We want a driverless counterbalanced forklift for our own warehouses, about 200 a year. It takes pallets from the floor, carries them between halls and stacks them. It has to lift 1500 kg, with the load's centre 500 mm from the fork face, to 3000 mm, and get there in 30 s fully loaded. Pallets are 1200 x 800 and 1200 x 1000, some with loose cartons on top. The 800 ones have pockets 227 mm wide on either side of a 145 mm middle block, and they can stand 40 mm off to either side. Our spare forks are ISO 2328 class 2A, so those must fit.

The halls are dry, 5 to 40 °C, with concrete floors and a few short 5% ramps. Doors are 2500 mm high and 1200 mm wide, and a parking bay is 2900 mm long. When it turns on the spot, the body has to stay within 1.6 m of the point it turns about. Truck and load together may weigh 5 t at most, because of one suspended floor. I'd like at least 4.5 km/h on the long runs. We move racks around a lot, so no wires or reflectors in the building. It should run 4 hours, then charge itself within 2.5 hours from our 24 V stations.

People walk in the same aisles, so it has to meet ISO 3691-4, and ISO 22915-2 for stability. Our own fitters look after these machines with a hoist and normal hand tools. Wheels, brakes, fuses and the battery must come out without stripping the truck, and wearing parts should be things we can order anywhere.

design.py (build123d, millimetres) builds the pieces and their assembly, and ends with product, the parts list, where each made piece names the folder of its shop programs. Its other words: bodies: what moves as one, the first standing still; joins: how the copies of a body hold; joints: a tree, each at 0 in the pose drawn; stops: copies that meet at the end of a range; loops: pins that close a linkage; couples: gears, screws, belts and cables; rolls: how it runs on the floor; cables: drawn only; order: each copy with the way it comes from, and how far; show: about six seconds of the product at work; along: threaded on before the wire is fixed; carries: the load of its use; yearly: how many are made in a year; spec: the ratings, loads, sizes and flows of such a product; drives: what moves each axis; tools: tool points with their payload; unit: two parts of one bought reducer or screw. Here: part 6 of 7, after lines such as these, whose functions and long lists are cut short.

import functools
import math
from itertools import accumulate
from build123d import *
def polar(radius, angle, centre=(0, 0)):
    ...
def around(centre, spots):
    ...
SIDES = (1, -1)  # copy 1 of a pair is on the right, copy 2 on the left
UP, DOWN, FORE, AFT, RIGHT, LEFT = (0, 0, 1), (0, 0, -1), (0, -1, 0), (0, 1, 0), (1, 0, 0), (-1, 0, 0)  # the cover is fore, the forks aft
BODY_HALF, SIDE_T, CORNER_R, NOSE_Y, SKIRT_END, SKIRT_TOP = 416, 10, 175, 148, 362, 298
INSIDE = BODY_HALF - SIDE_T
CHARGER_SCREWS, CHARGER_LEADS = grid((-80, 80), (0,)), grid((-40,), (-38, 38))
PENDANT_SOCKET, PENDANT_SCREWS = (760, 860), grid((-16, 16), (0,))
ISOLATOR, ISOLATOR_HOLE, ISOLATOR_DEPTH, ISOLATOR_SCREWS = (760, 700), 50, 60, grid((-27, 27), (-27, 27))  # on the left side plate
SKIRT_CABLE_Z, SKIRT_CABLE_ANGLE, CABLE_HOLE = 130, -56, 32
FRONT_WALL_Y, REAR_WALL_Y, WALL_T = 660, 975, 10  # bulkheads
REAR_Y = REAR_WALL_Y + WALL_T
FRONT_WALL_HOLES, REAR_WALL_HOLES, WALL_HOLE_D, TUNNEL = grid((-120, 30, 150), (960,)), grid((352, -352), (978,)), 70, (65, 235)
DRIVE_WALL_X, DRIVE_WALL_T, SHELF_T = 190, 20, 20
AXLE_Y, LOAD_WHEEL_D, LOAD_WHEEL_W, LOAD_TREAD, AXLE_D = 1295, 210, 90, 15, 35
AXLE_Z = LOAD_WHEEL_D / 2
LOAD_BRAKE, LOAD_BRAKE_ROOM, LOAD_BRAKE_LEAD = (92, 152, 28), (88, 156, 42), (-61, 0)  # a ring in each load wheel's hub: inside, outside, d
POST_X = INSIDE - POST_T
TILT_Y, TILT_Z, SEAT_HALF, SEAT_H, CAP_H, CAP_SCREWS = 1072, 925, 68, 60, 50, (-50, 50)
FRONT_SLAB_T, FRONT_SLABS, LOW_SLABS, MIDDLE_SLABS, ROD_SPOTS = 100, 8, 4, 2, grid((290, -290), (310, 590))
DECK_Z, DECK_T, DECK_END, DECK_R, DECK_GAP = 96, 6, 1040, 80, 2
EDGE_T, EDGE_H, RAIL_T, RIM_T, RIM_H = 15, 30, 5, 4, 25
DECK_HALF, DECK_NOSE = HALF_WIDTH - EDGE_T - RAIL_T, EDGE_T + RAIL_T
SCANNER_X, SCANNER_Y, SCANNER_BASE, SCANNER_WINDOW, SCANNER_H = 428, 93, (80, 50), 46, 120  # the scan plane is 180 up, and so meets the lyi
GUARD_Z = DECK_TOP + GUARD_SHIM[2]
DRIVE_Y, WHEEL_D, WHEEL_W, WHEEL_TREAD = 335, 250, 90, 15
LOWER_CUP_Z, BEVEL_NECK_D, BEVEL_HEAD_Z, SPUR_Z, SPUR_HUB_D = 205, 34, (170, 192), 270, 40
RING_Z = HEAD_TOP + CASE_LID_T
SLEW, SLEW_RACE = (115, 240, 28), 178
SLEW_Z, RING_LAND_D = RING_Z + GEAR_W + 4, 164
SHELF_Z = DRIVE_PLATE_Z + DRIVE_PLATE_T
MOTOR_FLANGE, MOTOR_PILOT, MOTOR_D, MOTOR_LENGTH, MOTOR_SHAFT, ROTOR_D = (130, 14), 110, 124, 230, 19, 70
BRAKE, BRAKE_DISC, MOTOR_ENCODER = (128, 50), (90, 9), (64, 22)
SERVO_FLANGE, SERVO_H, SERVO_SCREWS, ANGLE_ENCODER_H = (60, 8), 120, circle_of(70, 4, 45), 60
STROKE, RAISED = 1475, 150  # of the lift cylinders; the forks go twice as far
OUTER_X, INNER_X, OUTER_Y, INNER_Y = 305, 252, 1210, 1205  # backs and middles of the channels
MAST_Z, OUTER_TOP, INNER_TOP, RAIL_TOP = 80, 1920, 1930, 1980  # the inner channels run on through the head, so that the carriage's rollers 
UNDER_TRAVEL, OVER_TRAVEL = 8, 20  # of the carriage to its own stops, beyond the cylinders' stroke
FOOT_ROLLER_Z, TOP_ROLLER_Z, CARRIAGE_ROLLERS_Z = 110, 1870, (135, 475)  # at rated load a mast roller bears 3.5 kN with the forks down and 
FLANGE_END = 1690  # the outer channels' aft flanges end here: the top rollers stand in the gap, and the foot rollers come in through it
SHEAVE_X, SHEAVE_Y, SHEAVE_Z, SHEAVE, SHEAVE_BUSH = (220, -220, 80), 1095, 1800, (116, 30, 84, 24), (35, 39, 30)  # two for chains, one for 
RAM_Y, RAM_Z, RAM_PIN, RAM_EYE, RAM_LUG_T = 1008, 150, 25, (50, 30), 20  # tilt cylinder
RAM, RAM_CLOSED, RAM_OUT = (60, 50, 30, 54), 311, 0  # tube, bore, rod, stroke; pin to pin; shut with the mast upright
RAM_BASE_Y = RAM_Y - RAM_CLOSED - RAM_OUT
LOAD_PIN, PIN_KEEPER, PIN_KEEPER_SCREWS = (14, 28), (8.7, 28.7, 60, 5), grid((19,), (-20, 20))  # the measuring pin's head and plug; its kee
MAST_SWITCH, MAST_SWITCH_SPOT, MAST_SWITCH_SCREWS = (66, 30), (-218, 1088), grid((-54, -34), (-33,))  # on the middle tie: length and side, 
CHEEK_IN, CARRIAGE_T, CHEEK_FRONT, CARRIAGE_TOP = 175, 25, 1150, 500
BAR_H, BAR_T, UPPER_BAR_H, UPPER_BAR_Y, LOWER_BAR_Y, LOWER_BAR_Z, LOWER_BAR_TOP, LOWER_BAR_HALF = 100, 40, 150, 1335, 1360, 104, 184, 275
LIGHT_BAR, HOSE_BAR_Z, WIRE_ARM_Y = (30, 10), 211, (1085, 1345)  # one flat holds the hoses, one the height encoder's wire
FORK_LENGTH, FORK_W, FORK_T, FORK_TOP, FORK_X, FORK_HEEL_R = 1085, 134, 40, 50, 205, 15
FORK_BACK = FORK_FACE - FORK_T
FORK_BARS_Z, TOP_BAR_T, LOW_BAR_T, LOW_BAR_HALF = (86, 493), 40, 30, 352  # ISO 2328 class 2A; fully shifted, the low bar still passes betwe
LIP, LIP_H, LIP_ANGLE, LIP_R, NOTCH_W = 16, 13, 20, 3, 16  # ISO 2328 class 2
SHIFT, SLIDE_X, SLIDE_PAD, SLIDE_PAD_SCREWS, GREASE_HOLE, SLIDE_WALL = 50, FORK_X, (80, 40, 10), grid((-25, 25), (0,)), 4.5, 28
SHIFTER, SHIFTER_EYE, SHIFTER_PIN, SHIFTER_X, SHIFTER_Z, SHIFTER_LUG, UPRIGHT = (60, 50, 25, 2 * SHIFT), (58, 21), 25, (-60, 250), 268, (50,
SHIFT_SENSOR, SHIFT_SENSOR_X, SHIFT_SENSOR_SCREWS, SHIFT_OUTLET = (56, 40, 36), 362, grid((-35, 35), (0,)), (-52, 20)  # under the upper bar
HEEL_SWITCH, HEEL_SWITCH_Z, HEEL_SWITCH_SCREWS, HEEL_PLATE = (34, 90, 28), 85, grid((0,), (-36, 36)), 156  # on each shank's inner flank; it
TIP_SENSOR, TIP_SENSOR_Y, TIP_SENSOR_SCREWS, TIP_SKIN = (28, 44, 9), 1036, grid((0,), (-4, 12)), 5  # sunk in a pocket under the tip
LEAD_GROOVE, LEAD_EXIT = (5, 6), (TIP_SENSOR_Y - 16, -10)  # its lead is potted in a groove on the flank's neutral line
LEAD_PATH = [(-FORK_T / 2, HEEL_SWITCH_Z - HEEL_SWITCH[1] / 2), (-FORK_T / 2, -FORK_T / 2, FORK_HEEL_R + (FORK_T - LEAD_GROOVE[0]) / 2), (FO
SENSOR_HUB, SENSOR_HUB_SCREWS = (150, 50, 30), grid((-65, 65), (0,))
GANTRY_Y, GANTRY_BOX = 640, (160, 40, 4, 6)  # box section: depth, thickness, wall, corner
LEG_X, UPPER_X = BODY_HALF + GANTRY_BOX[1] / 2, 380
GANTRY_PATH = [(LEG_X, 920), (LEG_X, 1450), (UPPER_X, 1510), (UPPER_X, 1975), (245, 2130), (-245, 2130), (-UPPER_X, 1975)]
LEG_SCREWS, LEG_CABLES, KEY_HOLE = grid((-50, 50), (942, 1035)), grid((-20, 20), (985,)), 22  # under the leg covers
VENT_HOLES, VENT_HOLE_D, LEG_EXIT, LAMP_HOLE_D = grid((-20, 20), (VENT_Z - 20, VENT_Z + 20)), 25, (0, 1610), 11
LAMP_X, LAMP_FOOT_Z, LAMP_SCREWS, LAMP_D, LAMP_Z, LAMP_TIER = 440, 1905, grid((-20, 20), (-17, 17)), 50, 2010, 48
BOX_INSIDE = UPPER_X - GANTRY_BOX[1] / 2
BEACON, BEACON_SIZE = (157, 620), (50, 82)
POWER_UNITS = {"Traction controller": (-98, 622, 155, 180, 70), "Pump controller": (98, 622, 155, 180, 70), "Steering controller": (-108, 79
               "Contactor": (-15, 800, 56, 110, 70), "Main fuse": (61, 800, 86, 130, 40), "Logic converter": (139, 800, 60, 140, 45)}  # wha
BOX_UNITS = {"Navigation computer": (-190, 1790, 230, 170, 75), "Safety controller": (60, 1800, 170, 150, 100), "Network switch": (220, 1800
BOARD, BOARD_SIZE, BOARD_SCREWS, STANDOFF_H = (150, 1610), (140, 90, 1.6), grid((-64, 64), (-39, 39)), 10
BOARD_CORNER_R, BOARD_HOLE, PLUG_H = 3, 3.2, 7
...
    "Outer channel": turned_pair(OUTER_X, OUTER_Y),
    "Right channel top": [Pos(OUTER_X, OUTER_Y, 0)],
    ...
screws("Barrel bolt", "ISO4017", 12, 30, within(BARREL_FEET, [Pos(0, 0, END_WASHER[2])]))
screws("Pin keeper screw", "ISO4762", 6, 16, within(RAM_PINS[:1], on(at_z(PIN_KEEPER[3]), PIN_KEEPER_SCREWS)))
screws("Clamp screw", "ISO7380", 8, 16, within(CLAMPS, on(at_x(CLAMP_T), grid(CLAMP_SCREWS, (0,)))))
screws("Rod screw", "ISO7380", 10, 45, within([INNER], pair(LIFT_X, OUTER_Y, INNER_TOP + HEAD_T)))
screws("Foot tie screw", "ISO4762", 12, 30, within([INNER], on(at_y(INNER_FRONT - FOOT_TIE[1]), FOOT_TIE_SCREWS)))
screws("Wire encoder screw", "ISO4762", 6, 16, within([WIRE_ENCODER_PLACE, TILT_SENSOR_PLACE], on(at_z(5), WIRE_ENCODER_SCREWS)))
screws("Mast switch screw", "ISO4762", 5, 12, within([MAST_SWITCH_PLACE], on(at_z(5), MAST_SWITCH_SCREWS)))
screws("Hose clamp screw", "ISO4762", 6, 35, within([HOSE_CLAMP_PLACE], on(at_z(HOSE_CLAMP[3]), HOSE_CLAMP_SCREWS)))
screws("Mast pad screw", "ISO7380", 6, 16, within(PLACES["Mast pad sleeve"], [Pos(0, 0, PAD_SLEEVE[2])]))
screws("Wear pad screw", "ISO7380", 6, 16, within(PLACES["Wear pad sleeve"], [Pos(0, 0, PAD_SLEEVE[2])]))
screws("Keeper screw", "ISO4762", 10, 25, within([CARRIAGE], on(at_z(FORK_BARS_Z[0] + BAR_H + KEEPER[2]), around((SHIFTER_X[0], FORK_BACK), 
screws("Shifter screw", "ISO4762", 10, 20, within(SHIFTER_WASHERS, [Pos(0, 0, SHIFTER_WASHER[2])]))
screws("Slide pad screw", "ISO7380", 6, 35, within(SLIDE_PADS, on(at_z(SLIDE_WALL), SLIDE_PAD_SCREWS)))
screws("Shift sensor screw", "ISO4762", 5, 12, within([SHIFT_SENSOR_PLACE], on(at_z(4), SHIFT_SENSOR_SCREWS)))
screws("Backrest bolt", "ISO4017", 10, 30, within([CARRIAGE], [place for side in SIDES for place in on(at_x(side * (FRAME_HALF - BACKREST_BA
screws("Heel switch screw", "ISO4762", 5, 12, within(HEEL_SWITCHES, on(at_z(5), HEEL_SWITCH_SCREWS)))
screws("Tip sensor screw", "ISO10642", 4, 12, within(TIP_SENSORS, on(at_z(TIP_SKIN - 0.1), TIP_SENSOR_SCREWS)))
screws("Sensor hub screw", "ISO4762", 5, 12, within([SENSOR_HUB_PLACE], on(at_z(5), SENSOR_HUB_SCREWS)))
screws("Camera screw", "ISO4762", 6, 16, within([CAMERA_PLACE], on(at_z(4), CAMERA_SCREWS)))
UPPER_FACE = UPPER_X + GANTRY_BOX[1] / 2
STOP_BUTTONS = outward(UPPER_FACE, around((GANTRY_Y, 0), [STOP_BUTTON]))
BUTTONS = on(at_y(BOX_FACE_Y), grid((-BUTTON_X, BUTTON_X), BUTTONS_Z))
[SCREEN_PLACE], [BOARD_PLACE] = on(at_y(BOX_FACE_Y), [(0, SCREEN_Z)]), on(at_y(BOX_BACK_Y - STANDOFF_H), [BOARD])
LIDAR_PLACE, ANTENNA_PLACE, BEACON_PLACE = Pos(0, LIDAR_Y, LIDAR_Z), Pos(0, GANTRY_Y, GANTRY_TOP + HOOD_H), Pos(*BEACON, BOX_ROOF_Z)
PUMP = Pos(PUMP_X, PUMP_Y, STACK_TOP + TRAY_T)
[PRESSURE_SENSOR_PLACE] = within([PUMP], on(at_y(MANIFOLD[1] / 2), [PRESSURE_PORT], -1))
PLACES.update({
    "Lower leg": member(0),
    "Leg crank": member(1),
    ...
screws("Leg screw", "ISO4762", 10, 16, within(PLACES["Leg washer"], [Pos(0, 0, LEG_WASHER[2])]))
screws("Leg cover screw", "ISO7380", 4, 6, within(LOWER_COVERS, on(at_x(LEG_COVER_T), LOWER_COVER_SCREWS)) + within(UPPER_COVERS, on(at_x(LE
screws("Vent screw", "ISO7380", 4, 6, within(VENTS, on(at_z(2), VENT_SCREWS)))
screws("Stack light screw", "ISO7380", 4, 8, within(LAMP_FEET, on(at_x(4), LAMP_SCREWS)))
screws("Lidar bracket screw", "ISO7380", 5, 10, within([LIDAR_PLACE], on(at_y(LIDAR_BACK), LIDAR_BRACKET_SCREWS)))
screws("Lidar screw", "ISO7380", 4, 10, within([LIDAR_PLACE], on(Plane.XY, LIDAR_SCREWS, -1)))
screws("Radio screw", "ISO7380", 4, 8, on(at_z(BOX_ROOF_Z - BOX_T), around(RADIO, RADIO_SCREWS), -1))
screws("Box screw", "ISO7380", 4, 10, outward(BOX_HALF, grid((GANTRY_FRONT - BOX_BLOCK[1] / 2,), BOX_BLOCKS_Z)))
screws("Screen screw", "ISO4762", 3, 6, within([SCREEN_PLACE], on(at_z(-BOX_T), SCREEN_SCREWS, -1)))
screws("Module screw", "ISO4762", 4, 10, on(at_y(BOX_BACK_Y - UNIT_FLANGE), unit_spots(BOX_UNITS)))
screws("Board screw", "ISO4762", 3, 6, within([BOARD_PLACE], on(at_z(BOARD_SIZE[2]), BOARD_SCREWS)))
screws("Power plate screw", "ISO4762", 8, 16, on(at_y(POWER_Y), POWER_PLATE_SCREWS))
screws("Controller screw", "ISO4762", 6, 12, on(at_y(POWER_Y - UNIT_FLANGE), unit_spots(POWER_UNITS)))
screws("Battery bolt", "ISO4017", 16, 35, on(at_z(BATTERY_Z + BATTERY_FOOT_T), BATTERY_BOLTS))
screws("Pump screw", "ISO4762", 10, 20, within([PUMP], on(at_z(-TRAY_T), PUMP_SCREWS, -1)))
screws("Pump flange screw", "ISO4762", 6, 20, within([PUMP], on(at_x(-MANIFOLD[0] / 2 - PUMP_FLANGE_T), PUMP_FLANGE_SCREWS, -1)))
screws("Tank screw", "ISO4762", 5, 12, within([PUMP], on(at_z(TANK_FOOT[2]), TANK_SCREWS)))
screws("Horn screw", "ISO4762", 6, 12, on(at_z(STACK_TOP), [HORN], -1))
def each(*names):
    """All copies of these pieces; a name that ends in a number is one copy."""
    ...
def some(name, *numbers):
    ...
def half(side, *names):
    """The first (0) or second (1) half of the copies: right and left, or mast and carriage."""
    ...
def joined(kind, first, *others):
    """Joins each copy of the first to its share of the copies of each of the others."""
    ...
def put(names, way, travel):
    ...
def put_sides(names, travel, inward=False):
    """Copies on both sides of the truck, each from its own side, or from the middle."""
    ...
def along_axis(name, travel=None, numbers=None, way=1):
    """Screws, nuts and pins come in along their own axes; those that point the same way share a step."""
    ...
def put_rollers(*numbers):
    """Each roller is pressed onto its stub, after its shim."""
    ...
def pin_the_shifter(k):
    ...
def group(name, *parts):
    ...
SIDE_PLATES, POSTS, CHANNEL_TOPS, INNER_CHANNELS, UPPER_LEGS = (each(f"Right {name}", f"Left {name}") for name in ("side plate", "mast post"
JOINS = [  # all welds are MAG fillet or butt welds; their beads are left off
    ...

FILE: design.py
    *joined("press", "Bevel pinion", "Pinion bearing cone", "Bevel bearing cone"),
    *joined("press", "Ring gear", "Input bearing outer ring", "Input seal"),
    *joined("press", "Motor pinion", "Input bearing inner ring"),
    *joined("weld", "Outer channel", "Mast foot", *each("Mast tie"), "Trunnion lug", "Chain guard"),
    *joined("weld", CHANNEL_TOPS, "Outer channel", "Chain guard", half(1, "Mast stub")),
    *joined("weld", "Trunnion lug", "Trunnion", "Mast tie-2"),
    *joined("weld", "Ram mast lug", "Mast foot", "Mast tie-1"),
    *joined("weld", INNER_CHANNELS, "Mast head", "Mast rail", half(0, "Mast stub"), some("Sheave hanger", 1, 2)),
    *joined("weld", "Left inner channel", "Switch vane"),
    *joined("weld", "Mast head", "Head band", "Sheave hanger"),
    *joined("weld", "Sheave hanger", "Sheave pin", "Chain keeper"),
    *joined("press", "Sheave", "Sheave bush"),
    *joined("snap", "Sheave pin", "Sheave circlip"),
    *joined("snap", "Ram pin", "Ram circlip"),
    *joined("press", each("Tilt barrel", "Tilt rod"), "Ram bush"),
    *joined("press", "Roller inner ring", each("Mast stub", "Carriage stub")),
    *joined("weld", "Carriage cheek", "Upper carriage bar", "Lower carriage bar", "Anchor arm", "Carriage stub", "Hose bar"),
    *joined("weld", "Upper carriage bar", "Shifter barrel lug", "Wire arm"),
    *joined("weld", "Top fork bar", "Shifter end plate", "Frame upright", "Shifter hook"),
    *joined("weld", "Low fork bar", "Frame upright", "Frame foot"),
    *joined("weld", "Frame foot", "Shifter end plate"),
    *joined("weld", "Backrest hoop", "Backrest rail", "Backrest slat"),
    *joined("weld", "Backrest rail", "Backrest slat"),
    *joined("weld", "Leg crank", "Lower leg", UPPER_LEGS),
    *joined("weld", "Arch slope", "Arch beam", UPPER_LEGS),
    *joined("weld", "Arch beam", "Lidar saddle", "Antenna hood"),
    *joined("weld", UPPER_LEGS, "Box floor", "Box roof", "Box back", "Box block"),
]

ROLLER_NAMES = [f"{owner} roller {k}" for owner in ("mast", "carriage") for k in range(1, 5)]
ROLLER_OWNERS = ["inner mast"] * 2 + ["outer mast"] * 2 + ["carriage"] * 4
SHEAVE_NAMES, WHEEL_NAMES = ("right sheave", "left sheave", "hose sheave"), ("right load wheel", "left load wheel")
SHIFTER_PIVOT = ("Shifter ball", "Shifter pin", "Shifter washer", "Shifter screw")
BODIES = {
    "chassis": each("Floor"),
    "steering head": each("Gearbox housing", "Gearbox lid", "Gearbox dowel", "Gearbox gasket", "Gearbox cover", "Gearbox cover screw", "Oil plug", "Plug ring", "Level plug", "Breather plug", "Gearbox lid screw", "Wheel seal", "Wheel bearing cup",
                          "Pinion bearing cup", "Bevel bearing cup", "Bevel shim", "Ring gear", "Input bearing outer ring", "Input seal", "Slewing inner ring", "Slewing inner screw"),
    "drive wheel": each("Wheel shaft", "Cone spacer", "Drive wheel hub", "Drive tyre", "Wheel screw", "Crown shim", "Crown wheel", "End washer", "Crown bolt", "Wheel bearing cone"),
    "bevel shaft": each("Bevel pinion", "Spur wheel", "Pinion bearing cone", "Bevel bearing cone"),
    "traction rotor": each("Traction rotor", "Motor pinion", "Input bearing inner ring", "Brake disc"),

    "steering pinion": each("Reducer output", "Steering pinion-1", "Pinion set screw-1"),
    "steering rotor": each("Steering rotor", "Reducer input"),
    "encoder pinion": each("Angle encoder shaft", "Steering pinion-2", "Pinion set screw-2"),
    **{name: half(k, "Load wheel hub", "Load tyre", "Load bearing outer ring", "Load brake disc", "Brake disc screw") for k, name in enumerate(WHEEL_NAMES)},
    "outer mast": each("Outer channel", *CHANNEL_TOPS, "Mast foot", "Mast tie", "Trunnion lug", "Trunnion", "Chain guard", "Ram mast lug", "Ram pin", "Ram circlip", "Lift barrel", "Barrel washer", "Barrel bolt", "Cylinder clamp", "Clamp screw", "Pipe union",
                       "Mast chain anchor", *half(0, "Anchor jam nut", "Anchor nut", "Anchor lock nut"), "Wire encoder", "Tilt sensor", "Wire encoder screw", "Mast switch", "Mast switch screw", "Hose clamp", "Hose clamp screw",
                       *half(1, "Mast stub"), *some("Roller shim", 3, 4), *some("Roller inner ring", 3, 4), "Mast pad", "Mast pad sleeve", "Mast pad screw", *some("Grease nipple", 5, 6)),
    "tilt barrel": each("Tilt barrel", "Ram bush-1"),
    "tilt rod": each("Tilt rod", "Ram bush-2"),
    "inner mast": each(*INNER_CHANNELS, "Mast rail", "Switch vane", "Mast head", "Head band", "Foot tie", "Foot tie screw", *half(0, "Mast stub"), *some("Roller shim", 1, 2), *some("Roller inner ring", 1, 2),
                       "Sheave hanger", "Chain keeper", "Sheave pin", "Sheave circlip", "Lift rod", "Rod screw"),
    "carriage": each("Carriage cheek", "Anchor arm", "Upper carriage bar", "Lower carriage bar", "Hose bar", "Wire arm", "Carriage stub", *half(1, "Roller shim", "Roller inner ring"), "Carriage chain anchor",
                     *half(1, "Anchor jam nut", "Anchor nut", "Anchor lock nut"), "Wear pad", "Wear pad sleeve", "Wear pad screw", "Shift sensor", "Shift sensor screw", "Shifter barrel lug", "Shifter barrel", *half(0, *SHIFTER_PIVOT),
                     "Pallet camera", "Camera screw", "Sensor hub", "Sensor hub screw"),
    "forks": each("Top fork bar", "Low fork bar", "Shifter end plate", "Frame upright", "Frame foot", "Shifter hook", "Slide pad", "Slide pad screw", *some("Grease nipple", 1, 2, 3, 4), "Keeper", "Keeper screw", "Shifter rod",
                  *half(1, *SHIFTER_PIVOT), "Fork", "Fork latch", "Heel switch", "Heel switch screw", "Tip sensor", "Tip sensor screw",
                  "Backrest hoop", "Backrest rail", "Backrest slat", "Backrest bolt"),
    **{name: [f"Roller outer ring-{k + 1}"] for k, name in enumerate(ROLLER_NAMES)},
    **{name: [f"Sheave-{k + 1}", f"Sheave bush-{k + 1}"] for k, name in enumerate(SHEAVE_NAMES)},
}


def joint(name, kind, parent, child, place, axis, limits=None):
    return {"name": name, "type": kind, "on": parent, "moves": child, "at": list(place.position), "axis": list(axis), **({"range": list(limits)} if limits else {})}


TILT_RANGE = (0, 4)  # upright and leaned back; the shut ram is the forward stop
CARRIAGE_RANGE = (-RAISED - UNDER_TRAVEL, STROKE - RAISED + OVER_TRAVEL)
JOINTS = [
    joint("steer", "hinge", "chassis", "steering head", DRIVE * Pos(0, 0, SLEW_Z + SLEW[2] / 2), UP, (-90, 90)),
    joint("drive wheel", "hinge", "steering head", "drive wheel", WHEEL, RIGHT),
    joint("bevel shaft", "hinge", "steering head", "bevel shaft", BEVEL_SHAFT * Pos(0, 0, SPUR_Z), UP),
    joint("traction rotor", "hinge", "steering head", "traction rotor", DRIVE * Pos(0, 0, RING_Z), UP),
    joint("steering pinion", "hinge", "chassis", "steering pinion", REDUCER, UP),
    joint("steering rotor", "hinge", "chassis", "steering rotor", SERVO, UP),
    joint("encoder pinion", "hinge", "chassis", "encoder pinion", ANGLE_ENCODER, UP),
    *[joint(name, "hinge", "chassis", name, place * Pos(0, 0, LOAD_WHEEL_W / 2), RIGHT) for name, place in zip(WHEEL_NAMES, WHEELS)],
    joint("tilt", "hinge", "chassis", "outer mast", Pos(0, TILT_Y, TILT_Z), RIGHT, TILT_RANGE),
    joint("tilt barrel", "hinge", "chassis", "tilt barrel", RAM_PLACE, RIGHT, (-1, 1)),
    joint("tilt ram", "slide", "tilt barrel", "tilt rod", Pos(0, RAM_Y, RAM_Z), AFT, (-RAM_OUT, RAM[3] - RAM_OUT)),
    joint("lift", "slide", "outer mast", "inner mast", Pos(0, OUTER_Y, MAST_Z + RAISED), UP, (-RAISED, STROKE - RAISED)),
    joint("carriage", "slide", "inner mast", "carriage", CARRIAGE * Pos(0, INNER_Y, CARRIAGE_ROLLERS_Z[0]), UP, CARRIAGE_RANGE),
    joint("side shift", "slide", "carriage", "forks", CARRIAGE * Pos(0, UPPER_BAR_Y + BAR_T / 2, CARRIAGE_TOP), RIGHT, (-SHIFT, SHIFT)),
    *[joint(name, "hinge", owner, name, place, RIGHT) for name, owner, place in zip(ROLLER_NAMES, ROLLER_OWNERS, ROLLERS)],
    *[joint(name, "hinge", "inner mast", name, place, AFT) for name, place in zip(SHEAVE_NAMES, SHEAVES)],
]

STACK_LIGHT = ("Stack light foot", "Green lamp", "Amber lamp", "Red lamp", "Stack light tie")
ORDER = [step for part in [
    # The chassis weldment
    put("Floor", UP, 50), put("Front bulkhead", UP, 50), put("Ram foot lug", UP, 50), put("Drive wall", UP, 50), put("Battery bearer", UP, 50), put("Drive shelf", UP, 50), put("Skirt", FORE, 260),
    put("Rear bulkhead", UP, 50), put(POSTS, AFT, 50), put("Trunnion seat", UP, 50), put(SIDE_PLATES[:1], RIGHT, 50), put(SIDE_PLATES[1:], LEFT, 50), put_sides("Wheel box front", 50), put_sides("Side beam", 50),
    put_sides("Wheel roof", 50), put_sides("Wheel cheek", 50), put("Jack block", UP, 50), put("Bumper lug", DOWN, 50),
    # Load wheels and pads; all three tyres are poured round their hubs, not slid on
    *[[group(name, put(half(k, "Load wheel hub"), UP, 10), put(half(k, "Load tyre"), (side, 0, 0), LOAD_WHEEL_W + 5), put(half(k, "Bearing spacer"), (side, 0, 0), 70),
             *[put([f"Load bearing {ring} ring-{2 * k + end + 1}" for ring in ("outer", "inner")], (side * (2 * end - 1), 0, 0), 20) for end in (0, 1)],
             put(half(k, "Axle washer"), (-side, 0, 0), 10), put(half(k, "Load brake body", "Load brake disc"), (-side, 0, 0), 50),
             along_axis("Brake disc screw", numbers=range(4 * k + 1, 4 * k + 5))), put(["@" + name], AFT, 220)] for k, (name, side) in enumerate(zip(WHEEL_NAMES, SIDES))],
    along_axis("Load axle", 140), along_axis("Axle plate", 10), along_axis("Axle screw"), along_axis("Load brake screw"), along_axis("Hub cap", 20), along_axis("Hub cap screw"),
    put("Anti-tip pad", DOWN, 10), put("Pad washer", DOWN, 30), along_axis("Pad screw"),
    # Power electrics
    put("Bulkhead grommet", FORE, 20), put("Charger grommet", RIGHT, 15), along_axis("Skirt grommet", 15, way=-1),
    group("power panel", put("Power plate", FORE, 10), put(each(*POWER_UNITS), FORE, 20), along_axis("Controller screw")), put(["@power panel"], FORE, 100), along_axis("Power plate screw"),
    # The drive unit is built on the bench and lifted into its well, after the ballast that lies behind it
    {"put": each("Well ballast"), "path": [[0, -150, 0], [0, 0, -350]]}, along_axis("Well ballast bolt"),
    group("drive unit", put("Gearbox housing", UP, 10), put(["Wheel bearing cup-1", "Wheel bearing cone-1"], LEFT, 35), put("Wheel seal", LEFT, 15), put("Wheel shaft", LEFT, 120),
          put("Cone spacer", RIGHT, 105), put(["Wheel bearing cup-2", "Wheel bearing cone-2"], RIGHT, 85),
          put("Bevel shim-1", UP, 95), put("Pinion bearing cup", UP, 95),
          group("bevel shaft", put("Bevel pinion", UP, 10), put("Pinion bearing cone", DOWN, 60), put("Spur wheel", UP, 45), put("Bevel bearing cone", UP, 20)),
          put(["@bevel shaft"], UP, 130), put("Crown shim", RIGHT, 65), put("Crown wheel", RIGHT, 65), put("End washer", RIGHT, 25), along_axis("Crown bolt"), put("Gearbox gasket", RIGHT, 50), put("Gearbox cover", RIGHT, 50),
          along_axis("Gearbox cover screw"), put("Plug ring", RIGHT, 5), along_axis("Oil plug"), put("Gearbox dowel", UP, 15), along_axis("Level plug", 15),
          group("gearbox lid", put("Gearbox lid", UP, 10), put("Bevel shim-2", DOWN, 20), put("Bevel bearing cup", DOWN, 20)), put(["@gearbox lid"], UP, 20), along_axis("Gearbox lid screw"), along_axis("Breather plug", 20),
          group("ring gear", put("Ring gear", UP, 10), group("input shaft", put("Motor pinion", UP, 10), put(each("Input bearing outer ring", "Input bearing inner ring"), DOWN, 65)),
                put(["@input shaft"], DOWN, 70), put("Input seal", UP, 45)), put(["@ring gear"], UP, 60),
          group("slewing ring", put(each("Slewing outer ring", "Slewing inner ring"), UP, 10), put("Slewing dowel", UP, 15)), put(["@slewing ring"], UP, 15), along_axis("Slewing inner screw"),
          put("Drive plate", UP, 20), along_axis("Slewing outer screw"),
          group("traction motor", put(each("Traction stator", "Traction rotor"), UP, 10), put(each("Brake body", "Brake disc"), UP, 70), along_axis("Brake screw"), put("Motor encoder", UP, 15),
                along_axis("Encoder screw")), put(["@traction motor"], UP, 55), along_axis("Motor screw"),
          group("reducer", put(each("Reducer case", "Reducer output", "Reducer input"), UP, 10), put("Steering pinion-1", DOWN, 45), along_axis("Pinion set screw", numbers=[1])), put(["@reducer"], UP, 70),
          group("angle encoder", put(each("Angle encoder case", "Angle encoder shaft"), UP, 10), put("Steering pinion-2", DOWN, 45), along_axis("Pinion set screw", numbers=[2])), put(["@angle encoder"], UP, 70),
          along_axis("Reducer screw", 110), put(each("Steering stator", "Steering rotor"), UP, 35), along_axis("Servo screw"),
          group("wheel", put("Drive wheel hub", UP, 10), put("Drive tyre", LEFT, WHEEL_W + 5)), put(["@wheel"], LEFT, 150), along_axis("Wheel screw")),
    put(["@drive unit"], DOWN, 640), along_axis("Drive plate bolt"),
    # Tilt cylinder, ballast and pump
    group("tilt cylinder", put(each("Tilt barrel", "Tilt rod"), UP, 10), put("Ram bush", RIGHT, 35)), put(["@tilt cylinder"], AFT, 340), put("Load pin", RIGHT, 85), put("Pin keeper", AFT, 20), along_axis("Pin keeper screw"),
    along_axis("Ballast rod", 25), *[put(each("Front ballast", "Middle ballast", "Upper ballast")[2 * k:2 * k + 2], UP, 1000 - k * FRONT_SLAB_T) for k in range(FRONT_SLABS)],
    group("pump", put("Pump tray", UP, 10), put("Horn", UP, 20), along_axis("Horn screw"),
          group("power pack", put(each("Pump manifold", "Pump motor", "Oil tank"), UP, 40), along_axis("Pump flange screw"), along_axis("Pressure sensor", 15)), put(["@power pack"], UP, 200), along_axis("Pump screw"), along_axis("Tank screw")),
    put(["@pump"], UP, 220), put("Ballast nut", UP, 30),
    put("Lid bracket", UP, 60), along_axis("Lid bracket screw"), put("Cover stay", UP, 60), [{"put": half(k, "Stay screw"), "path": [[0, -20, 0], [-70 * side, 0, 0], [0, 0, 120]]} for k, side in enumerate(SIDES)],
    # The mast is built on its own line
    group("mast", put("Mast foot", UP, 10), put("Outer channel", UP, 30), put(CHANNEL_TOPS, UP, 30), put("Ram mast lug", FORE, 60), put("Mast tie", FORE, 60), put_sides("Trunnion lug", 40), along_axis("Trunnion", 35), put_sides("Chain guard", 20),
          along_axis("Mast stub", 20, [3, 4]), put("Mast pad", UP, 105), along_axis("Mast pad sleeve", 12), along_axis("Mast pad screw"), put_rollers(3, 4),
          put(each("Lift barrel-1", "Lift rod-1"), UP, 30), put(each("Lift barrel-2", "Lift rod-2"), UP, 30), put("Barrel washer", DOWN, 10), along_axis("Barrel bolt"), put_sides("Cylinder clamp", 60), along_axis("Clamp screw"), along_axis("Trunnion washer", 40), along_axis("Trunnion bush", 40),
          group("inner mast", put("Mast head", UP, 10), put(INNER_CHANNELS, DOWN, 30), put_sides("Mast rail", 130), put("Switch vane", FORE, 10), put("Sheave hanger", FORE, 30), put("Sheave pin", FORE, 25),
                put("Chain keeper", FORE, 45), put("Head band", FORE, 230), along_axis("Mast stub", 20, [1, 2]), put_rollers(1, 2),
                *[[group(name, put(f"Sheave-{k + 1}", UP, 10), put(f"Sheave bush-{k + 1}", FORE, 35)), put(["@" + name], FORE, 40)] for k, name in enumerate(SHEAVE_NAMES)], put("Sheave circlip", FORE, 10),
                group("carriage", put("Upper carriage bar", UP, 10), put("Carriage cheek", FORE, 30), put("Lower carriage bar", AFT, 30), put("Anchor arm", FORE, 170),
                      put("Shifter barrel lug", AFT, 30), put("Hose bar", UP, 340), put("Wire arm", DOWN, 10), along_axis("Carriage stub", 30), put_rollers(5, 6, 7, 8),
                      put("Wear pad", AFT, 20), along_axis("Wear pad sleeve", 12), along_axis("Wear pad screw"), put("Sensor hub", UP, 90), along_axis("Sensor hub screw"),
                      put(half(1, "Anchor jam nut"), UP, 15), put("Carriage chain anchor", UP, 105), put(half(1, "Anchor nut"), DOWN, 45), put(half(1, "Anchor lock nut"), DOWN, 30)),
                put(["@carriage"], DOWN, 700), put("Foot tie", FORE, 30), along_axis("Foot tie screw")),
          {"put": ["@inner mast"], "path": [[0, 0, FLANGE_END + 60 - FOOT_ROLLER_Z - RAISED], [0, 400, 0]]}, along_axis("Rod screw"),
          put(half(0, "Anchor jam nut"), FORE, 100), {"put": each("Mast chain anchor"), "path": [[0, 0, 90], [0, -120, 0]]}, put(half(0, "Anchor nut"), DOWN, 85), put(half(0, "Anchor lock nut"), DOWN, 70),
          put(each("Wire encoder", "Tilt sensor", "Mast switch", "Hose clamp"), FORE, 100), along_axis("Wire encoder screw"), along_axis("Mast switch screw"), along_axis("Hose clamp screw"), put_sides("Pipe union", 30)),
    {"put": ["@mast"], "path": [[0, 0, 40], [0, 500, 0]]}, put("Trunnion cap", UP, 40), along_axis("Trunnion bolt"), along_axis("Grease nipple", 10, [5, 6]), put("Ram pin", RIGHT, 85), put("Ram circlip", LEFT, 12),
    # Side shifter, forks and backrest
    group("shifter frame", put("Low fork bar", UP, 10), put("Frame upright", UP, 20), put("Top fork bar", UP, 20), put("Frame foot", AFT, 20), put_sides("Shifter end plate", 20), put("Shifter hook", FORE, 20),
          put(some("Slide pad", 1, 3), DOWN, 120), put(some("Slide pad", 2, 4), DOWN, 110), along_axis("Slide pad screw"), along_axis("Grease nipple", 10, range(1, 5)),
          put(each("Shifter barrel", "Shifter rod", "Shifter ball"), FORE, 40), pin_the_shifter(2)),
    {"put": ["@shifter frame"], "path": [[0, 0, 46], [0, 150, 0]]}, pin_the_shifter(1),
    {"put": each("Keeper"), "path": [[100, 0, 0], [0, 0, 41], [0, 100, 0]]}, along_axis("Keeper screw"), put("Shift sensor", DOWN, 20), along_axis("Shift sensor screw"),
    *[[group(name, put(f"Fork-{k + 1}", UP, 10), put(f"Tip sensor-{k + 1}", DOWN, 20), along_axis("Tip sensor screw", numbers=[2 * k + 1, 2 * k + 2]),
             put(f"Heel switch-{k + 1}", (-side, 0, 0), 20), along_axis("Heel switch screw", numbers=[2 * k + 1, 2 * k + 2])),
       {"put": ["@" + name], "path": [[-side * FORK_X, 0, 0], [0, 0, LIP_H], [0, 100, 0]]}] for k, (name, side) in enumerate(zip(("right fork", "left fork"), SIDES))],
    along_axis("Fork latch", 50), put("Pallet camera", UP, 20), along_axis("Camera screw"),
    group("backrest", put("Backrest hoop", UP, 10), put("Backrest rail", AFT, 50), put("Backrest slat", AFT, 50)), put(["@backrest"], UP, 330), along_axis("Backrest bolt"),
    # Bumper and fittings
    group("bumper", put("Bumper deck", UP, 10), put("Bumper rim", DOWN, 20), put("Deck grommet", UP, 12), put(each("Edge rail", "Edge rubber"), UP, 40), along_axis("Rail screw"), put("Guard shim", UP, 5),
          *[[group(name, put(f"Scanner guard-{k + 1}", UP, 10), put(f"Scanner fence-{k + 1}", (side, -1, 0), 110), put(half(k, "Scanner base", "Scanner window", "Scanner top"), UP, 170),
                   along_axis("Scanner screw", numbers=range(4 * k + 1, 4 * k + 5))), put(["@" + name], UP, 20)] for k, (name, side) in enumerate(zip(("right scanner", "left scanner"), SIDES))], along_axis("Guard screw"),
          put("Scanner roof", UP, 10), along_axis("Roof screw")),
    put(["@bumper"], FORE, 1000), along_axis("Deck screw"), put(each("Charging block", "Charging strip"), LEFT, 20), along_axis("Charging block screw"), put("Pendant socket", LEFT, 25), along_axis("Socket screw"),
    put("Isolator", LEFT, 70), along_axis("Isolator screw"),
    put("Hatch", RIGHT, 10), along_axis("Hatch screw"), put("Rating plate", RIGHT, 10), along_axis("Rating plate screw"), along_axis("Hole plug", 15),
    # The gantry goes on wired
    group("gantry", put("Arch beam", UP, 10), put("Arch slope", FORE, 170), put(UPPER_LEGS, FORE, 170), put("Leg crank", FORE, 170), put("Lower leg", FORE, 170), put("Lidar saddle-1", FORE, 10), put("Lidar saddle-2", AFT, 10),
          along_axis("Arch grommet", 10, way=-1), put("Antenna hood", UP, 20), put("Box back", AFT, 30), put(each("Box floor", "Box roof"), FORE, 170), put_sides("Box block", 30),
          put("Antenna", UP, 25), {"put": ["Panel nut-10"], "path": [[0, 0, -18], [0, -100, 0]]}, put("Lidar bracket", FORE, 20), along_axis("Lidar bracket screw"), put("Lidar", FORE, 110), along_axis("Lidar screw"),
          put_sides("Stop button", 50), along_axis("Panel nut", 50, [8, 9]), put_sides("Vent", 10), along_axis("Vent screw"),
          put(half(0, *STACK_LIGHT), RIGHT, 20), put(half(1, *STACK_LIGHT), LEFT, 20), along_axis("Stack light screw"),
          put_sides(["Lamp grommet", "Leg top grommet"], 12, True), put("Roof grommet", UP, 10), put("Beacon", UP, 25), along_axis("Panel nut", 25, [7]), put("Radio", UP, 10), along_axis("Radio screw"), put(each(*BOX_UNITS), FORE, 200), along_axis("Module screw"), put("Standoff", FORE, 10), put("IO board", FORE, 200), along_axis("Board screw"),
          group("box front", put("Box front", UP, 10), put(each("Screen", "Screen glass"), FORE, 45), along_axis("Screen screw"), put(each("Start button", "Reset button", "Pause button", "Selector switch"), FORE, 50),
                along_axis("Panel nut", 50, range(1, 7))), put(["@box front"], FORE, 60), along_axis("Box screw")),
    put(["@gantry"], UP, 250), put_sides("Leg foot grommet", 18, True), put_sides("Leg washer", 45), along_axis("Leg screw", 55), put_sides(["Lower leg cover", "Upper leg cover"], 10), along_axis("Leg cover screw"),
    # Battery and covers go on last, as they come off for service
    put("Battery", UP, 900), along_axis("Battery bolt"), put("Cover bracket", DOWN, 330), along_axis("Skirt screw"), put("Cover spacer", FORE, 10), put("Front cover", FORE, 350), put("Cover washer", FORE, 10), along_axis("Cover screw"),
    along_axis("Cover sleeve", 10, way=-1), along_axis("Cover top screw"), {"put": each("Lid"), "path": [[0, 0, 150], [0, -600, 0]]}, along_axis("Lid sleeve", 10, way=-1), along_axis("Lid screw"),
] for step in (part if isinstance(part, list) else [part])]


def cable(d, finish, *corners, body="chassis", sheave=0):
    """A cable or hose along a line of corners, rounded to 3.2 diameters or, on the inner mast, to the sheave. A body's name among them holds for the corners after it."""
    points = []
    for corner in corners:
        if isinstance(corner, str):
            body = corner
        else:
            points.append((body, Vector(corner)))
    ways = [(b[1] - a[1]).normalized() for a, b in zip(points, points[1:])]
    through = [(*points[0], ways[0])]
    for (owner, point), before, after in zip(points[1:], ways, ways[1:]):
        reach = (sheave if owner == "inner mast" else 3.2 * d) * math.tan(math.radians(before.get_angle(after)) / 2)
        through += [(owner, point - before * reach, before), (owner, point + after * reach, after)][reach < 0.5:]
    through.append((*points[-1], ways[-1]))
    return {"d": d, "finish": finish, "through": [[owner, [round(v, 1) for v in point], [round(v, 3) for v in way]] for owner, point, way in through]}


def terminal(name, k):
    return (PLACES[name][0] * Pos(*unit_terminals(name)[k], (POWER_UNITS | BOX_UNITS)[name][4])).position


def into(name, k, y):
    """The last two corners of a cable that reaches a terminal from the plane at y."""
    end = terminal(name, k)
    return (end.X, y, end.Z), end


def jumper(d, finish, start, end, y):
    return cable(d, finish, *into(*start, y)[::-1], *into(*end, y))


def up_the_leg(side, dy, dz, y):
    """From inside the body through the side plate, up a gantry leg and into the control box, as far as the plane at y."""
    (low_y, low_z), (high_y, high_z) = around((GANTRY_Y + dy, dz), [LEG_CABLES[0], LEG_EXIT])
    corners = [(INSIDE - 90, low_y, low_z), (LEG_X + 3 - dz / 2, low_y, low_z), (LEG_X - dz / 2, high_y, GANTRY_PATH[1][1]), (UPPER_X + 3 - dz / 2, high_y, GANTRY_PATH[2][1]), (UPPER_X + 6 + dz / 3, high_y, high_z), (BOX_INSIDE - 45, high_y, high_z), (BOX_INSIDE - 95, y, high_z + 30)]
    return [(side * u, v, w) for u, v, w in corners]


def from_the_skirt(side, dz):
    """From a corner hole of the skirt, up between ballast and cover, along the drive shelf and up to the pump tray."""
    outside, inside = (skirt_corner(side, out)[0] + Vector(0, 0, dz) for out in (14, -26))
    x, over = DRIVE_WALL_X, SHELF_Z + SHELF_T + 19 + dz
    return [outside, inside, (inside.X, inside.Y, over), (side * 262, 171, over), (side * x, 171, over), (side * x, RISER_Y, over), (side * x, RISER_Y, STACK_TOP + 60)]


def to_the_box(end, dy, dz, x):
    """From the power bay up the left leg to a terminal in the control box."""
    return [(x, LAYER_Y + 8, STACK_TOP + 60), *up_the_leg(-1, dy, dz, BOX_LAYER_Y - 10), *into(*end, BOX_LAYER_Y - 10)]


def load_brake_lead(side):
    """Through the mast post, up the rear bulkhead's back and past the battery."""
    y, z = AXLE_Y + LOAD_BRAKE_LEAD[0], AXLE_Z
    x, hole = side * (POST_X - 7), FRONT_WALL_HOLES[1 + side]
    return cable(4, GREY, (side * INSIDE, y, z), (x, y, z), (x, BEHIND_Y, z + 20), *past_the_battery(side, 12, 960)[::-1], *through_hole(hole, FRONT_WALL_Y, side * 24, 0, -1),
                 (hole[0] + side * 24, RISER_Y + 20, WALL_Z), *[(hole[0] + 24, RISER_Y + 20, 718), (-40, RISER_Y + 20, 718)] * (side > 0), *into(TRACTION, 5 + (side > 0), RISER_Y + 20))


def through_hole(hole, y, dx=0, dz=0, way=1):
    """Two corners, before and behind a bulkhead."""
    return [(hole[0] + dx, y + WALL_T / 2 + way * reach, hole[1] + dz) for reach in (-WALL_REACH, WALL_REACH)]


def past_the_battery(side, dx, z):
    """Along the front bulkhead's back, aft beside the side plate and out through the rear bulkhead."""
    return [(side * (REAR_WALL_HOLES[0][0] + dx), y, z) for y in (BAY_Y, BEHIND_Y)]


def from_port(k):
    start = (PUMP * Pos(PORTS[k][0], MANIFOLD[1] / 2 + 16, PORTS[k][1])).position
    return [start, start + Vector(0, 22, 0)]


def over_sheave(x, y, radius, way):
    """The two corners that lead a strand half round a sheave."""
    return [(x + way * side * radius, y, SHEAVE_Z + RAISED + radius) for side in SIDES]


def to_the_carriage(d, finish, dy, start, end):
    """Round the battery, up the outer mast, over the hose sheave, down to the carriage's foot and over its hose bar."""
    low = HOSE_BAR_Z + 2 * RAISED + 13 + dy
    x, y, radius, z = SHEAVE_X[2], SHEAVE_Y + dy, SHEAVE[2] / 2 + d / 2 + 0.6, REAR_WALL_HOLES[0][1] - 1.5 * dy
    return cable(d, finish, *start, *through_hole(FRONT_WALL_HOLES[2], FRONT_WALL_Y, 0, z - WALL_Z - 6), *past_the_battery(1, -8, z), (x + radius, BEHIND_Y, z),
                 "outer mast", (x + radius, y, z), "inner mast", *over_sheave(x, y, radius, 1), "carriage", (x - radius, y, low), (x - radius, CHEEK_FRONT + 60, low), *end, sheave=radius - 0.5)


def under_the_hub(x):
    return (SENSOR_HUB_PLACE * Pos(x, -SENSOR_HUB[1] / 2, SENSOR_HUB[2] / 2)).position


def tip_sensor_lead(side):
    """Out of the pocket's side, and along the groove round the heel to the heel switch."""
    fork, x, radius = FORKS[side < 0], -side * (FORK_W - LEAD_GROOVE[1]) / 2, FORK_HEEL_R + FORK_T / 2
    heel = [polar(radius + 0.6, angle, (FORK_HEEL_R, FORK_HEEL_R)) for angle in (259, 236, 214, 191)]
    corners = [(-side * TIP_SENSOR[0] / 2, *LEAD_EXIT), *[(x, *spot) for spot in (LEAD_EXIT, LEAD_PATH[2], *heel, LEAD_PATH[0])]]
    return cable(3, GREY, *[(fork * Pos(corner)).position for corner in corners], body="forks")

def heel_switch_lead(side):
    """Over the low bar, and in a loose loop up to the sensor hub. Both pass between the shifter's lug and the right cheek, which leave room for the whole shift."""
    start, end, z = (HEEL_SWITCHES[side < 0] * Pos(0, -side * (HEEL_SWITCH[1] / 2 - 16), 20)).position, under_the_hub(side * 30), LOOP_Z + 2 * RAISED
    x, along = LOOP_X[side < 0], FORK_BACK - LOW_BAR_T / 2
    across = [(start.X, along, z), (x, along, z)] * (side < 0)
    return cable(5, GREY, start, (start.X, start.Y, z), *across, (x, LOWER_BAR_Y - 30, z), (x - 7, LOWER_BAR_Y - 90, z + 50), "carriage", (end.X, end.Y, end.Z - 70), end, body="forks")


def behind_device(place, depth, out):
    return [(place * Pos(0, 0, -reach)).position for reach in (depth, depth + out)]


def board_plug(k, y):
    """The last two corners of a lead to one of the IO board's plugs."""
    end = (BOARD_PLACE * Pos(*BOARD_PLUGS[k], BOARD_SIZE[2] + PLUG_H)).position
    return (end.X, y, end.Z), end


PLUS, MINUS, PHASE, GREY, NET, HOSE, CHAIN = "red rubber", "black rubber", "orange rubber", "dark grey rubber", "green rubber", "black rubber", "blackened steel"
TRACTION, STEERING, PUMP_DRIVER, SAFETY, COMPUTER, SWITCH, RAIL = "Traction controller", "Steering controller", "Pump controller", "Safety controller", "Navigation computer", "Network switch", "Terminal rail"
RISER_Y, LAYER_Y, BOX_LAYER_Y, LOOP_X, LOOP_Z = 545, 540, 585, (105, 65), 214  # where cables run
WALL_REACH = 38  # straight, to each side of a bulkhead
BAY_Y, BEHIND_Y = FRONT_WALL_Y + WALL_T / 2 + WALL_REACH, REAR_Y + 22
BATTERY_TOP, WALL_Z, MOTOR_BOX = BATTERY_Z + BATTERY[2], FRONT_WALL_HOLES[0][1], (DRIVE_Y + 76, SHELF_Z + MOTOR_LENGTH - 12)
CHARGE_STUDS = [(place * Pos(CHARGER_LEADS[0][0], 0, 2)).position for place in PLACES["Charging strip"]]
ENCODER_TOP, COIL_PLUG = SHELF_Z + MOTOR_LENGTH + BRAKE[1] + MOTOR_ENCODER[1], (PLACES["Contactor"][0] * Pos(0, 36, 35)).position
ISOLATOR_STUDS = [Vector(ISOLATOR_DEPTH - BODY_HALF, ISOLATOR[0] + dy, ISOLATOR[1]) for dy in (12, -12)]
SERVO_PLUGS = [(SERVO * Pos(34, v, SERVO_H - 6)).position for v in (-6, 6)]
RAM_PORTS = [(RAM_PLACE * Pos(0, RAM[0] / 2 + 10, z)).position for z in cylinder_ports(RAM, RAM_EYE)]
SHIFTER_PORTS = [(SHIFTER_PLACE * Pos(-SHIFTER[0] / 2 - 10, 0, z)).position for z in cylinder_ports(SHIFTER, SHIFTER_EYE)]
SHIFT_LEAD = [(SHIFT_SENSOR_X, -16, -20), (300, -16, -8), (260, 28, -4), (150, 28, -4), (110, -16, -4), (100, -16, UPPER_BAR_H / 2 + 10)]  # under the upper bar, past the cheek: x, and from the bar's edge

# Supply rails
#   24 V power: battery 300 Ah -> 350 A plug -> isolator -> 400 A fuse -> contactor, 70 mm2 -> traction (120 A, 310 A peak) and pump (190 A) controllers, 50 mm2; contactor -> 60 A fuse -> steering controller
#     (20 A, 55 A peak), 10 mm2. Together 330 A; the controllers hold their 555 A peak to 10 s, which fuse, plug and contactor bear
#   24 V key: 10 A fuse, ahead of the contactor -> key switch, up and down the left leg -> key inputs of the three motor controllers (their logic, and the precharge) and the converter's remote on. Key off, all is dead
#   24 V charge: contact plate -> battery's charge socket, 150 A, 50 mm2; the battery's charge contactor leaves the strips dead off the charger
#   24 V logic: 20 A fuse, ahead of the contactor -> isolated converter, 12.5 A -> 2 x 4 mm2 up the right leg -> fused terminal rail -> computer, safety controller, switch, router, lidar, touch panel and IO board
#   carriage, 15 W: from the switch's PoE+ port, through the one lead over the hose sheave, to the sensor hub
# Loads and sensors
#   traction motor: traction controller, three leads of 35 mm2; its encoder and thermistor: encoder input; its brake, 1.3 A, and the two load wheel brakes, 1.7 A each: brake outputs; horn: auxiliary output
#   steering motor and its encoder: steering controller, a lead each; steering angle encoder: the same controller's CAN port
#   pump motor: pump controller, two leads of 50 mm2; six valve coils: its valve outputs, one lead
#   drive bus, CANopen, one line that is terminated at both ends: navigation computer (master) -> down the left leg -> traction, steering and pump controllers -> mast inclinometer -> fork height encoder
#   battery management and pendant socket: the second CAN ports of the traction and pump controllers
#   stop buttons, contact edge, both scanners, mode and brake release selectors, mast switch, lift pressure sensor and load pin: two-channel inputs of the safety controller, a lead and a socket each
#   traction and steering safety encoders: a lead each to its speed monitor, which switches the scanners' fields and holds travel to 0.3 m/s forks first, or unless the mast switch sees its vane (ISO 3691-4)
#   lift pressure, 132 bar at rated load: over 137 bar (105% of the load) lifting and travel stop, and the relief opens at 145 (112%); under 15 bar the chains are slack, and lowering stops
#   load pin at the tilt ram's foot, zeroed with empty forks, 17.2 kN at rated load: over 18 kN (105%) lifting stops
#   its relay outputs, a lead each down the left leg: contactor coil (the mirror contact is read back), traction controller's torque-off and brake supply, pump controller's torque-off, valve coils' supply
#   pallet camera, side-shift sensor, heel switches and, through these, fork-tip sensors: ports and inputs of the sensor hub
#   computer, safety controller, lidar, router and touch panel: a port each of the network switch; stack lights, beacon and the three push buttons: IO board, on the computer's second CAN port
# Cables and hoses are tied to the plates every 200 mm; the ties and the plugs at their ends are left off
CABLES = [
    # Power
    cable(14, PLUS, (-135, BATTERY_Y - 25, BATTERY_TOP + 36), (-135, BATTERY_Y - 25, WALL_Z), (-305, ISOLATOR_STUDS[0].Y, WALL_Z), (-305, *tuple(ISOLATOR_STUDS[0])[1:]), ISOLATOR_STUDS[0]),
    cable(14, PLUS, ISOLATOR_STUDS[1], (-305, *tuple(ISOLATOR_STUDS[1])[1:]), (-305, ISOLATOR_STUDS[1].Y, WALL_Z - 22), (-135, ISOLATOR_STUDS[1].Y, WALL_Z), (-135, RISER_Y - 12, WALL_Z), *into("Main fuse", 5, LAYER_Y - 10)),
    cable(14, MINUS, (-105, BATTERY_Y - 25, BATTERY_TOP + 36), (-105, BATTERY_Y - 25, WALL_Z), (-105, LAYER_Y - 10, WALL_Z), *into(TRACTION, 13, LAYER_Y - 10)),
    jumper(14, PLUS, ("Main fuse", 2), ("Contactor", 1), LAYER_Y - 10),
    jumper(12, PLUS, ("Contactor", 0), (TRACTION, 14), LAYER_Y),
    jumper(12, PLUS, ("Contactor", 0), (PUMP_DRIVER, 10), LAYER_Y),
    jumper(12, MINUS, (TRACTION, 13), (PUMP_DRIVER, 11), LAYER_Y - 14),
    jumper(6, PLUS, ("Contactor", 0), ("Main fuse", 1), LAYER_Y + 18),
    jumper(6, PLUS, ("Main fuse", 0), (STEERING, 3), LAYER_Y + 18),
    jumper(6, MINUS, (TRACTION, 13), (STEERING, 2), LAYER_Y + 18),
    jumper(4, PLUS, ("Main fuse", 3), ("Logic converter", 2), LAYER_Y + 40),
    jumper(4, MINUS, (PUMP_DRIVER, 11), ("Logic converter", 0), LAYER_Y + 22),
    cable(5, GREY, *into("Main fuse", 4, LAYER_Y + 14)[::-1], (-150, LAYER_Y + 14, STACK_TOP), (-150, LAYER_Y + 8, STACK_TOP + 60), *up_the_leg(-1, 2, 10, BOX_LAYER_Y), *behind_device(BUTTONS[3], 44, 24)[::-1]),
    *[jumper(3, PLUS, ("Main fuse", 4), end, LAYER_Y + 28) for end in ((TRACTION, 9), (PUMP_DRIVER, 5), (STEERING, 11), ("Logic converter", 1))],
    *[cable(12, colour, stud, (x, stud.Y, stud.Z), (x, BATTERY_Y + 55, BATTERY_TOP + top), (socket, BATTERY_Y + 55, BATTERY_TOP + top), (socket, BATTERY_Y + 55, BATTERY_TOP + 30))
      for colour, stud, x, top, socket in zip((PLUS, MINUS), CHARGE_STUDS, (-372, -352), (95, 75), (-210, -240))],
    cable(9, GREY, *into("Logic converter", 3, LAYER_Y + 25)[::-1], (178, LAYER_Y + 25, STACK_TOP + 60), *up_the_leg(1, 5, -4, BOX_LAYER_Y), (100, BOX_LAYER_Y, 1560), *into(RAIL, 8, BOX_LAYER_Y + 40)),
    # Drives
    *[cable(10, PHASE, *into(TRACTION, k, LAYER_Y - 20)[::-1], (x, MOTOR_BOX[0], terminal(TRACTION, k).Z), (x, *MOTOR_BOX)) for k, x in enumerate((-30, -10, 10), 10)],
    cable(6, GREY, (0, DRIVE_Y, ENCODER_TOP), (0, DRIVE_Y, ENCODER_TOP + 24), (-20, LAYER_Y - 30, ENCODER_TOP + 24), (-30, LAYER_Y - 30, 640), *into(TRACTION, 8, LAYER_Y - 30)),
    cable(5, GREY, (0, DRIVE_Y + BRAKE[0] / 2, SHELF_Z + MOTOR_LENGTH + 35), (-55, DRIVE_Y + 115, SHELF_Z + MOTOR_LENGTH + 35), *into(TRACTION, 7, LAYER_Y - 40)),
    *[load_brake_lead(side) for side in SIDES],
    *[cable(6, colour, plug, (plug.X, plug.Y, z), (terminal(STEERING, k).X, LAYER_Y + 25, z), *into(STEERING, k, LAYER_Y + 25)) for colour, plug, k, z in zip((PHASE, GREY), SERVO_PLUGS, (7, 6), (730, 720))],
    cable(6, GREY, (ANGLE_ENCODER * Pos(0, 0, ANGLE_ENCODER_H)).position, (ANGLE_ENCODER * Pos(0, 0, terminal(STEERING, 1).Z - SHELF_Z)).position, *into(STEERING, 1, LAYER_Y + 25)),
    *[cable(12, colour, *into(PUMP_DRIVER, k, LAYER_Y)[::-1], (terminal(PUMP_DRIVER, k).X, LAYER_Y + 12, z), (PUMP_X - PUMP_MOTOR[1] + 90, LAYER_Y, z), (PUMP_X - PUMP_MOTOR[1], PUMP_Y + y, z), (PUMP_X - PUMP_MOTOR[1], PUMP_Y + y, STACK_TOP + TRAY_T + 163))
      for colour, k, y, z in ((PLUS, 13, 18, 1090), (MINUS, 14, -18, 1104))],
    cable(6, GREY, *into(PUMP_DRIVER, 12, LAYER_Y + 20)[::-1], (110, LAYER_Y + 20, 1072), (PUMP_X + 24, PUMP_Y + 100, 1072), (PUMP_X + 24, PUMP_Y + 60, 1072)),
    cable(4, GREY, (HORN[0], HORN[1] + 30, STACK_TOP + TRAY_T + 7), (HORN[0], RISER_Y + 15, STACK_TOP + TRAY_T + 7), *into(TRACTION, 0, RISER_Y + 15)),
    # CAN and the safety circuit
    cable(6, GREY, *into(TRACTION, 1, LAYER_Y + 8)[::-1], *to_the_box((COMPUTER, 0), -4, 9, -120)),
    jumper(6, GREY, (TRACTION, 4), (STEERING, 0), LAYER_Y - 10),
    jumper(6, GREY, (STEERING, 4), (PUMP_DRIVER, 0), LAYER_Y - 18),
    cable(6, GREY, (-120, BATTERY_Y - 50, BATTERY_TOP + 36), (-120, BATTERY_Y - 50, WALL_Z - 18), (-120, RISER_Y + 15, WALL_Z - 18), *into(TRACTION, 3, RISER_Y + 15)),
    # The hand pendant and its coiled lead plug in from outside and are left off
    cable(6, GREY, *behind_device(PENDANT_PLACE, SIDE_T + 8, 30), (-360, BAY_Y, PENDANT_SOCKET[1] + 40), *through_hole(FRONT_WALL_HOLES[0], FRONT_WALL_Y, -12, 18, -1), (-132, RISER_Y + 12, WALL_Z + 18), *into(PUMP_DRIVER, 1, RISER_Y + 12)),
    cable(9, GREY, *into(TRACTION, 2, LAYER_Y + 8)[::-1], *to_the_box((SAFETY, 0), 6, -5, -170)),
    cable(5, GREY, COIL_PLUG, COIL_PLUG + Vector(0, 0, 40), (-160, LAYER_Y + 8, STACK_TOP + 10), *to_the_box((SAFETY, 1), 3, 4, -160)),
    cable(5, GREY, *into(PUMP_DRIVER, 2, LAYER_Y + 8)[::-1], *to_the_box((SAFETY, 2), 9, 3, -140)),
    cable(5, GREY, (PUMP_X - 24, PUMP_Y + 60, 1072), (PUMP_X - 24, LAYER_Y + 8, 1072), *to_the_box((SAFETY, 3), -3, -3, -130)),
    cable(5, GREY, (10, DRIVE_Y, ENCODER_TOP), (10, DRIVE_Y, ENCODER_TOP + 32), (-110, LAYER_Y - 30, ENCODER_TOP + 32), (-180, LAYER_Y + 8, 780), *to_the_box((SAFETY, 6), -9, -2, -180)),
    cable(5, GREY, (ANGLE_ENCODER * Pos(-12, 0, ANGLE_ENCODER_H)).position, (ANGLE_ENCODER * Pos(-12, 0, 220)).position, (-178, LAYER_Y + 8, 650), *to_the_box((SAFETY, 7), -3, -9, -178)),
    cable(5, GREY, (MAST_SWITCH_PLACE * Pos(-44, -MAST_SWITCH[1] / 2, 22)).position, (MAST_SWITCH_PLACE * Pos(-44, BEHIND_Y - MAST_SWITCH_SPOT[1], 22)).position, "chassis", *past_the_battery(-1, -10, 968)[::-1],
          *through_hole(FRONT_WALL_HOLES[0], FRONT_WALL_Y, -20, -16, -1), *up_the_leg(-1, 3, -11, BOX_LAYER_Y - 10), *into(SAFETY, 8, BOX_LAYER_Y - 10), body="outer mast"),
    cable(5, GREY, *behind_device(PRESSURE_SENSOR_PLACE, -55, -40), *up_the_leg(1, -1, -11, BOX_LAYER_Y - 10), *into(SAFETY, 4, BOX_LAYER_Y - 10)),
    cable(4, GREY, (RAM_PINS[0] * Pos(0, 0, LOAD_PIN[1])).position, (FRONT_WALL_HOLES[2][0] - 12, RAM_BASE_Y, RAM_Z), *through_hole(FRONT_WALL_HOLES[2], FRONT_WALL_Y, -12, -18, -1),
          *up_the_leg(1, -11, 0, BOX_LAYER_Y - 10), *into(SAFETY, 14, BOX_LAYER_Y - 10)),
    *[cable(7, NET, (place * Pos(0, SCANNER_BASE[0] / 2 + 12, SKIRT_CABLE_Z - GUARD_Z)).position, *from_the_skirt(side, 0), *up_the_leg(side, -6, 5, BOX_LAYER_Y), *into(SAFETY, k, BOX_LAYER_Y))
      for place, side, k in zip(SCANNERS, SIDES, (10, 9))],
    cable(4, GREY, (EDGE_LEAD[0], DECK_NOSE, DECK_Z - RIM_H / 2 - 1), (*EDGE_LEAD, DECK_Z - RIM_H / 2 - 1), (*EDGE_LEAD, SKIRT_CABLE_Z - 7), *from_the_skirt(1, -7), *up_the_leg(1, -5, -5, BOX_LAYER_Y + 8), *into(SAFETY, 5, BOX_LAYER_Y + 8)),
    *[cable(5, GREY, *behind_device(place, 44, 40), *into(SAFETY, k, BOX_LAYER_Y)) for place, k in zip(STOP_BUTTONS, (11, 12))],
    *[cable(4, GREY, *behind_device(place, 44, 24), *into(SAFETY, k, BOX_LAYER_Y + 6)) for place, k in zip(BUTTONS[4:], (16, 15))],
    # Control box
    *[jumper(5, GREY, (RAIL, k), end, BOX_LAYER_Y + 5) for k, end in ((1, (COMPUTER, 1)), (5, (SAFETY, 13)), (6, (SWITCH, 0)))],
    *[jumper(5, NET, (SWITCH, k), end, BOX_LAYER_Y - 10) for k, end in ((3, (COMPUTER, 15)), (6, (SAFETY, 17)))],
    cable(5, GREY, *into(RAIL, 7, BOX_LAYER_Y + 55)[::-1], *board_plug(0, BOX_LAYER_Y + 55)),
    cable(5, GREY, *into(COMPUTER, 7, BOX_LAYER_Y + 10)[::-1], *board_plug(1, BOX_LAYER_Y + 10)),
    cable(5, GREY, *behind_device(SCREEN_PLACE * Pos(-60, -60), 38, 25), *into(RAIL, 4, BOX_LAYER_Y)),
    cable(5, NET, *behind_device(SCREEN_PLACE * Pos(60, -60), 38, 25), *into(SWITCH, 1, BOX_LAYER_Y + 5)),
    *[cable(4, GREY, *behind_device(place, 44, 24), *board_plug(5 + k, BOX_LAYER_Y + 12)) for k, place in enumerate(BUTTONS[:3])],
    *[cable(5, GREY, (side * UPPER_FACE, GANTRY_Y, LAMP_FOOT_Z), (side * (BOX_INSIDE - 30), GANTRY_Y, LAMP_FOOT_Z), (side * (BOX_INSIDE - 45), BOX_LAYER_Y + 15, LAMP_FOOT_Z - 40), (side * 290, BOX_LAYER_Y + 15, 1680), *board_plug(k, BOX_LAYER_Y + 15))
      for side, k in zip(SIDES, (2, 3))],
    cable(4, GREY, *behind_device(BEACON_PLACE, 22, 25), (BEACON[0], BOX_LAYER_Y + 12, 1860), *board_plug(4, BOX_LAYER_Y + 12)),
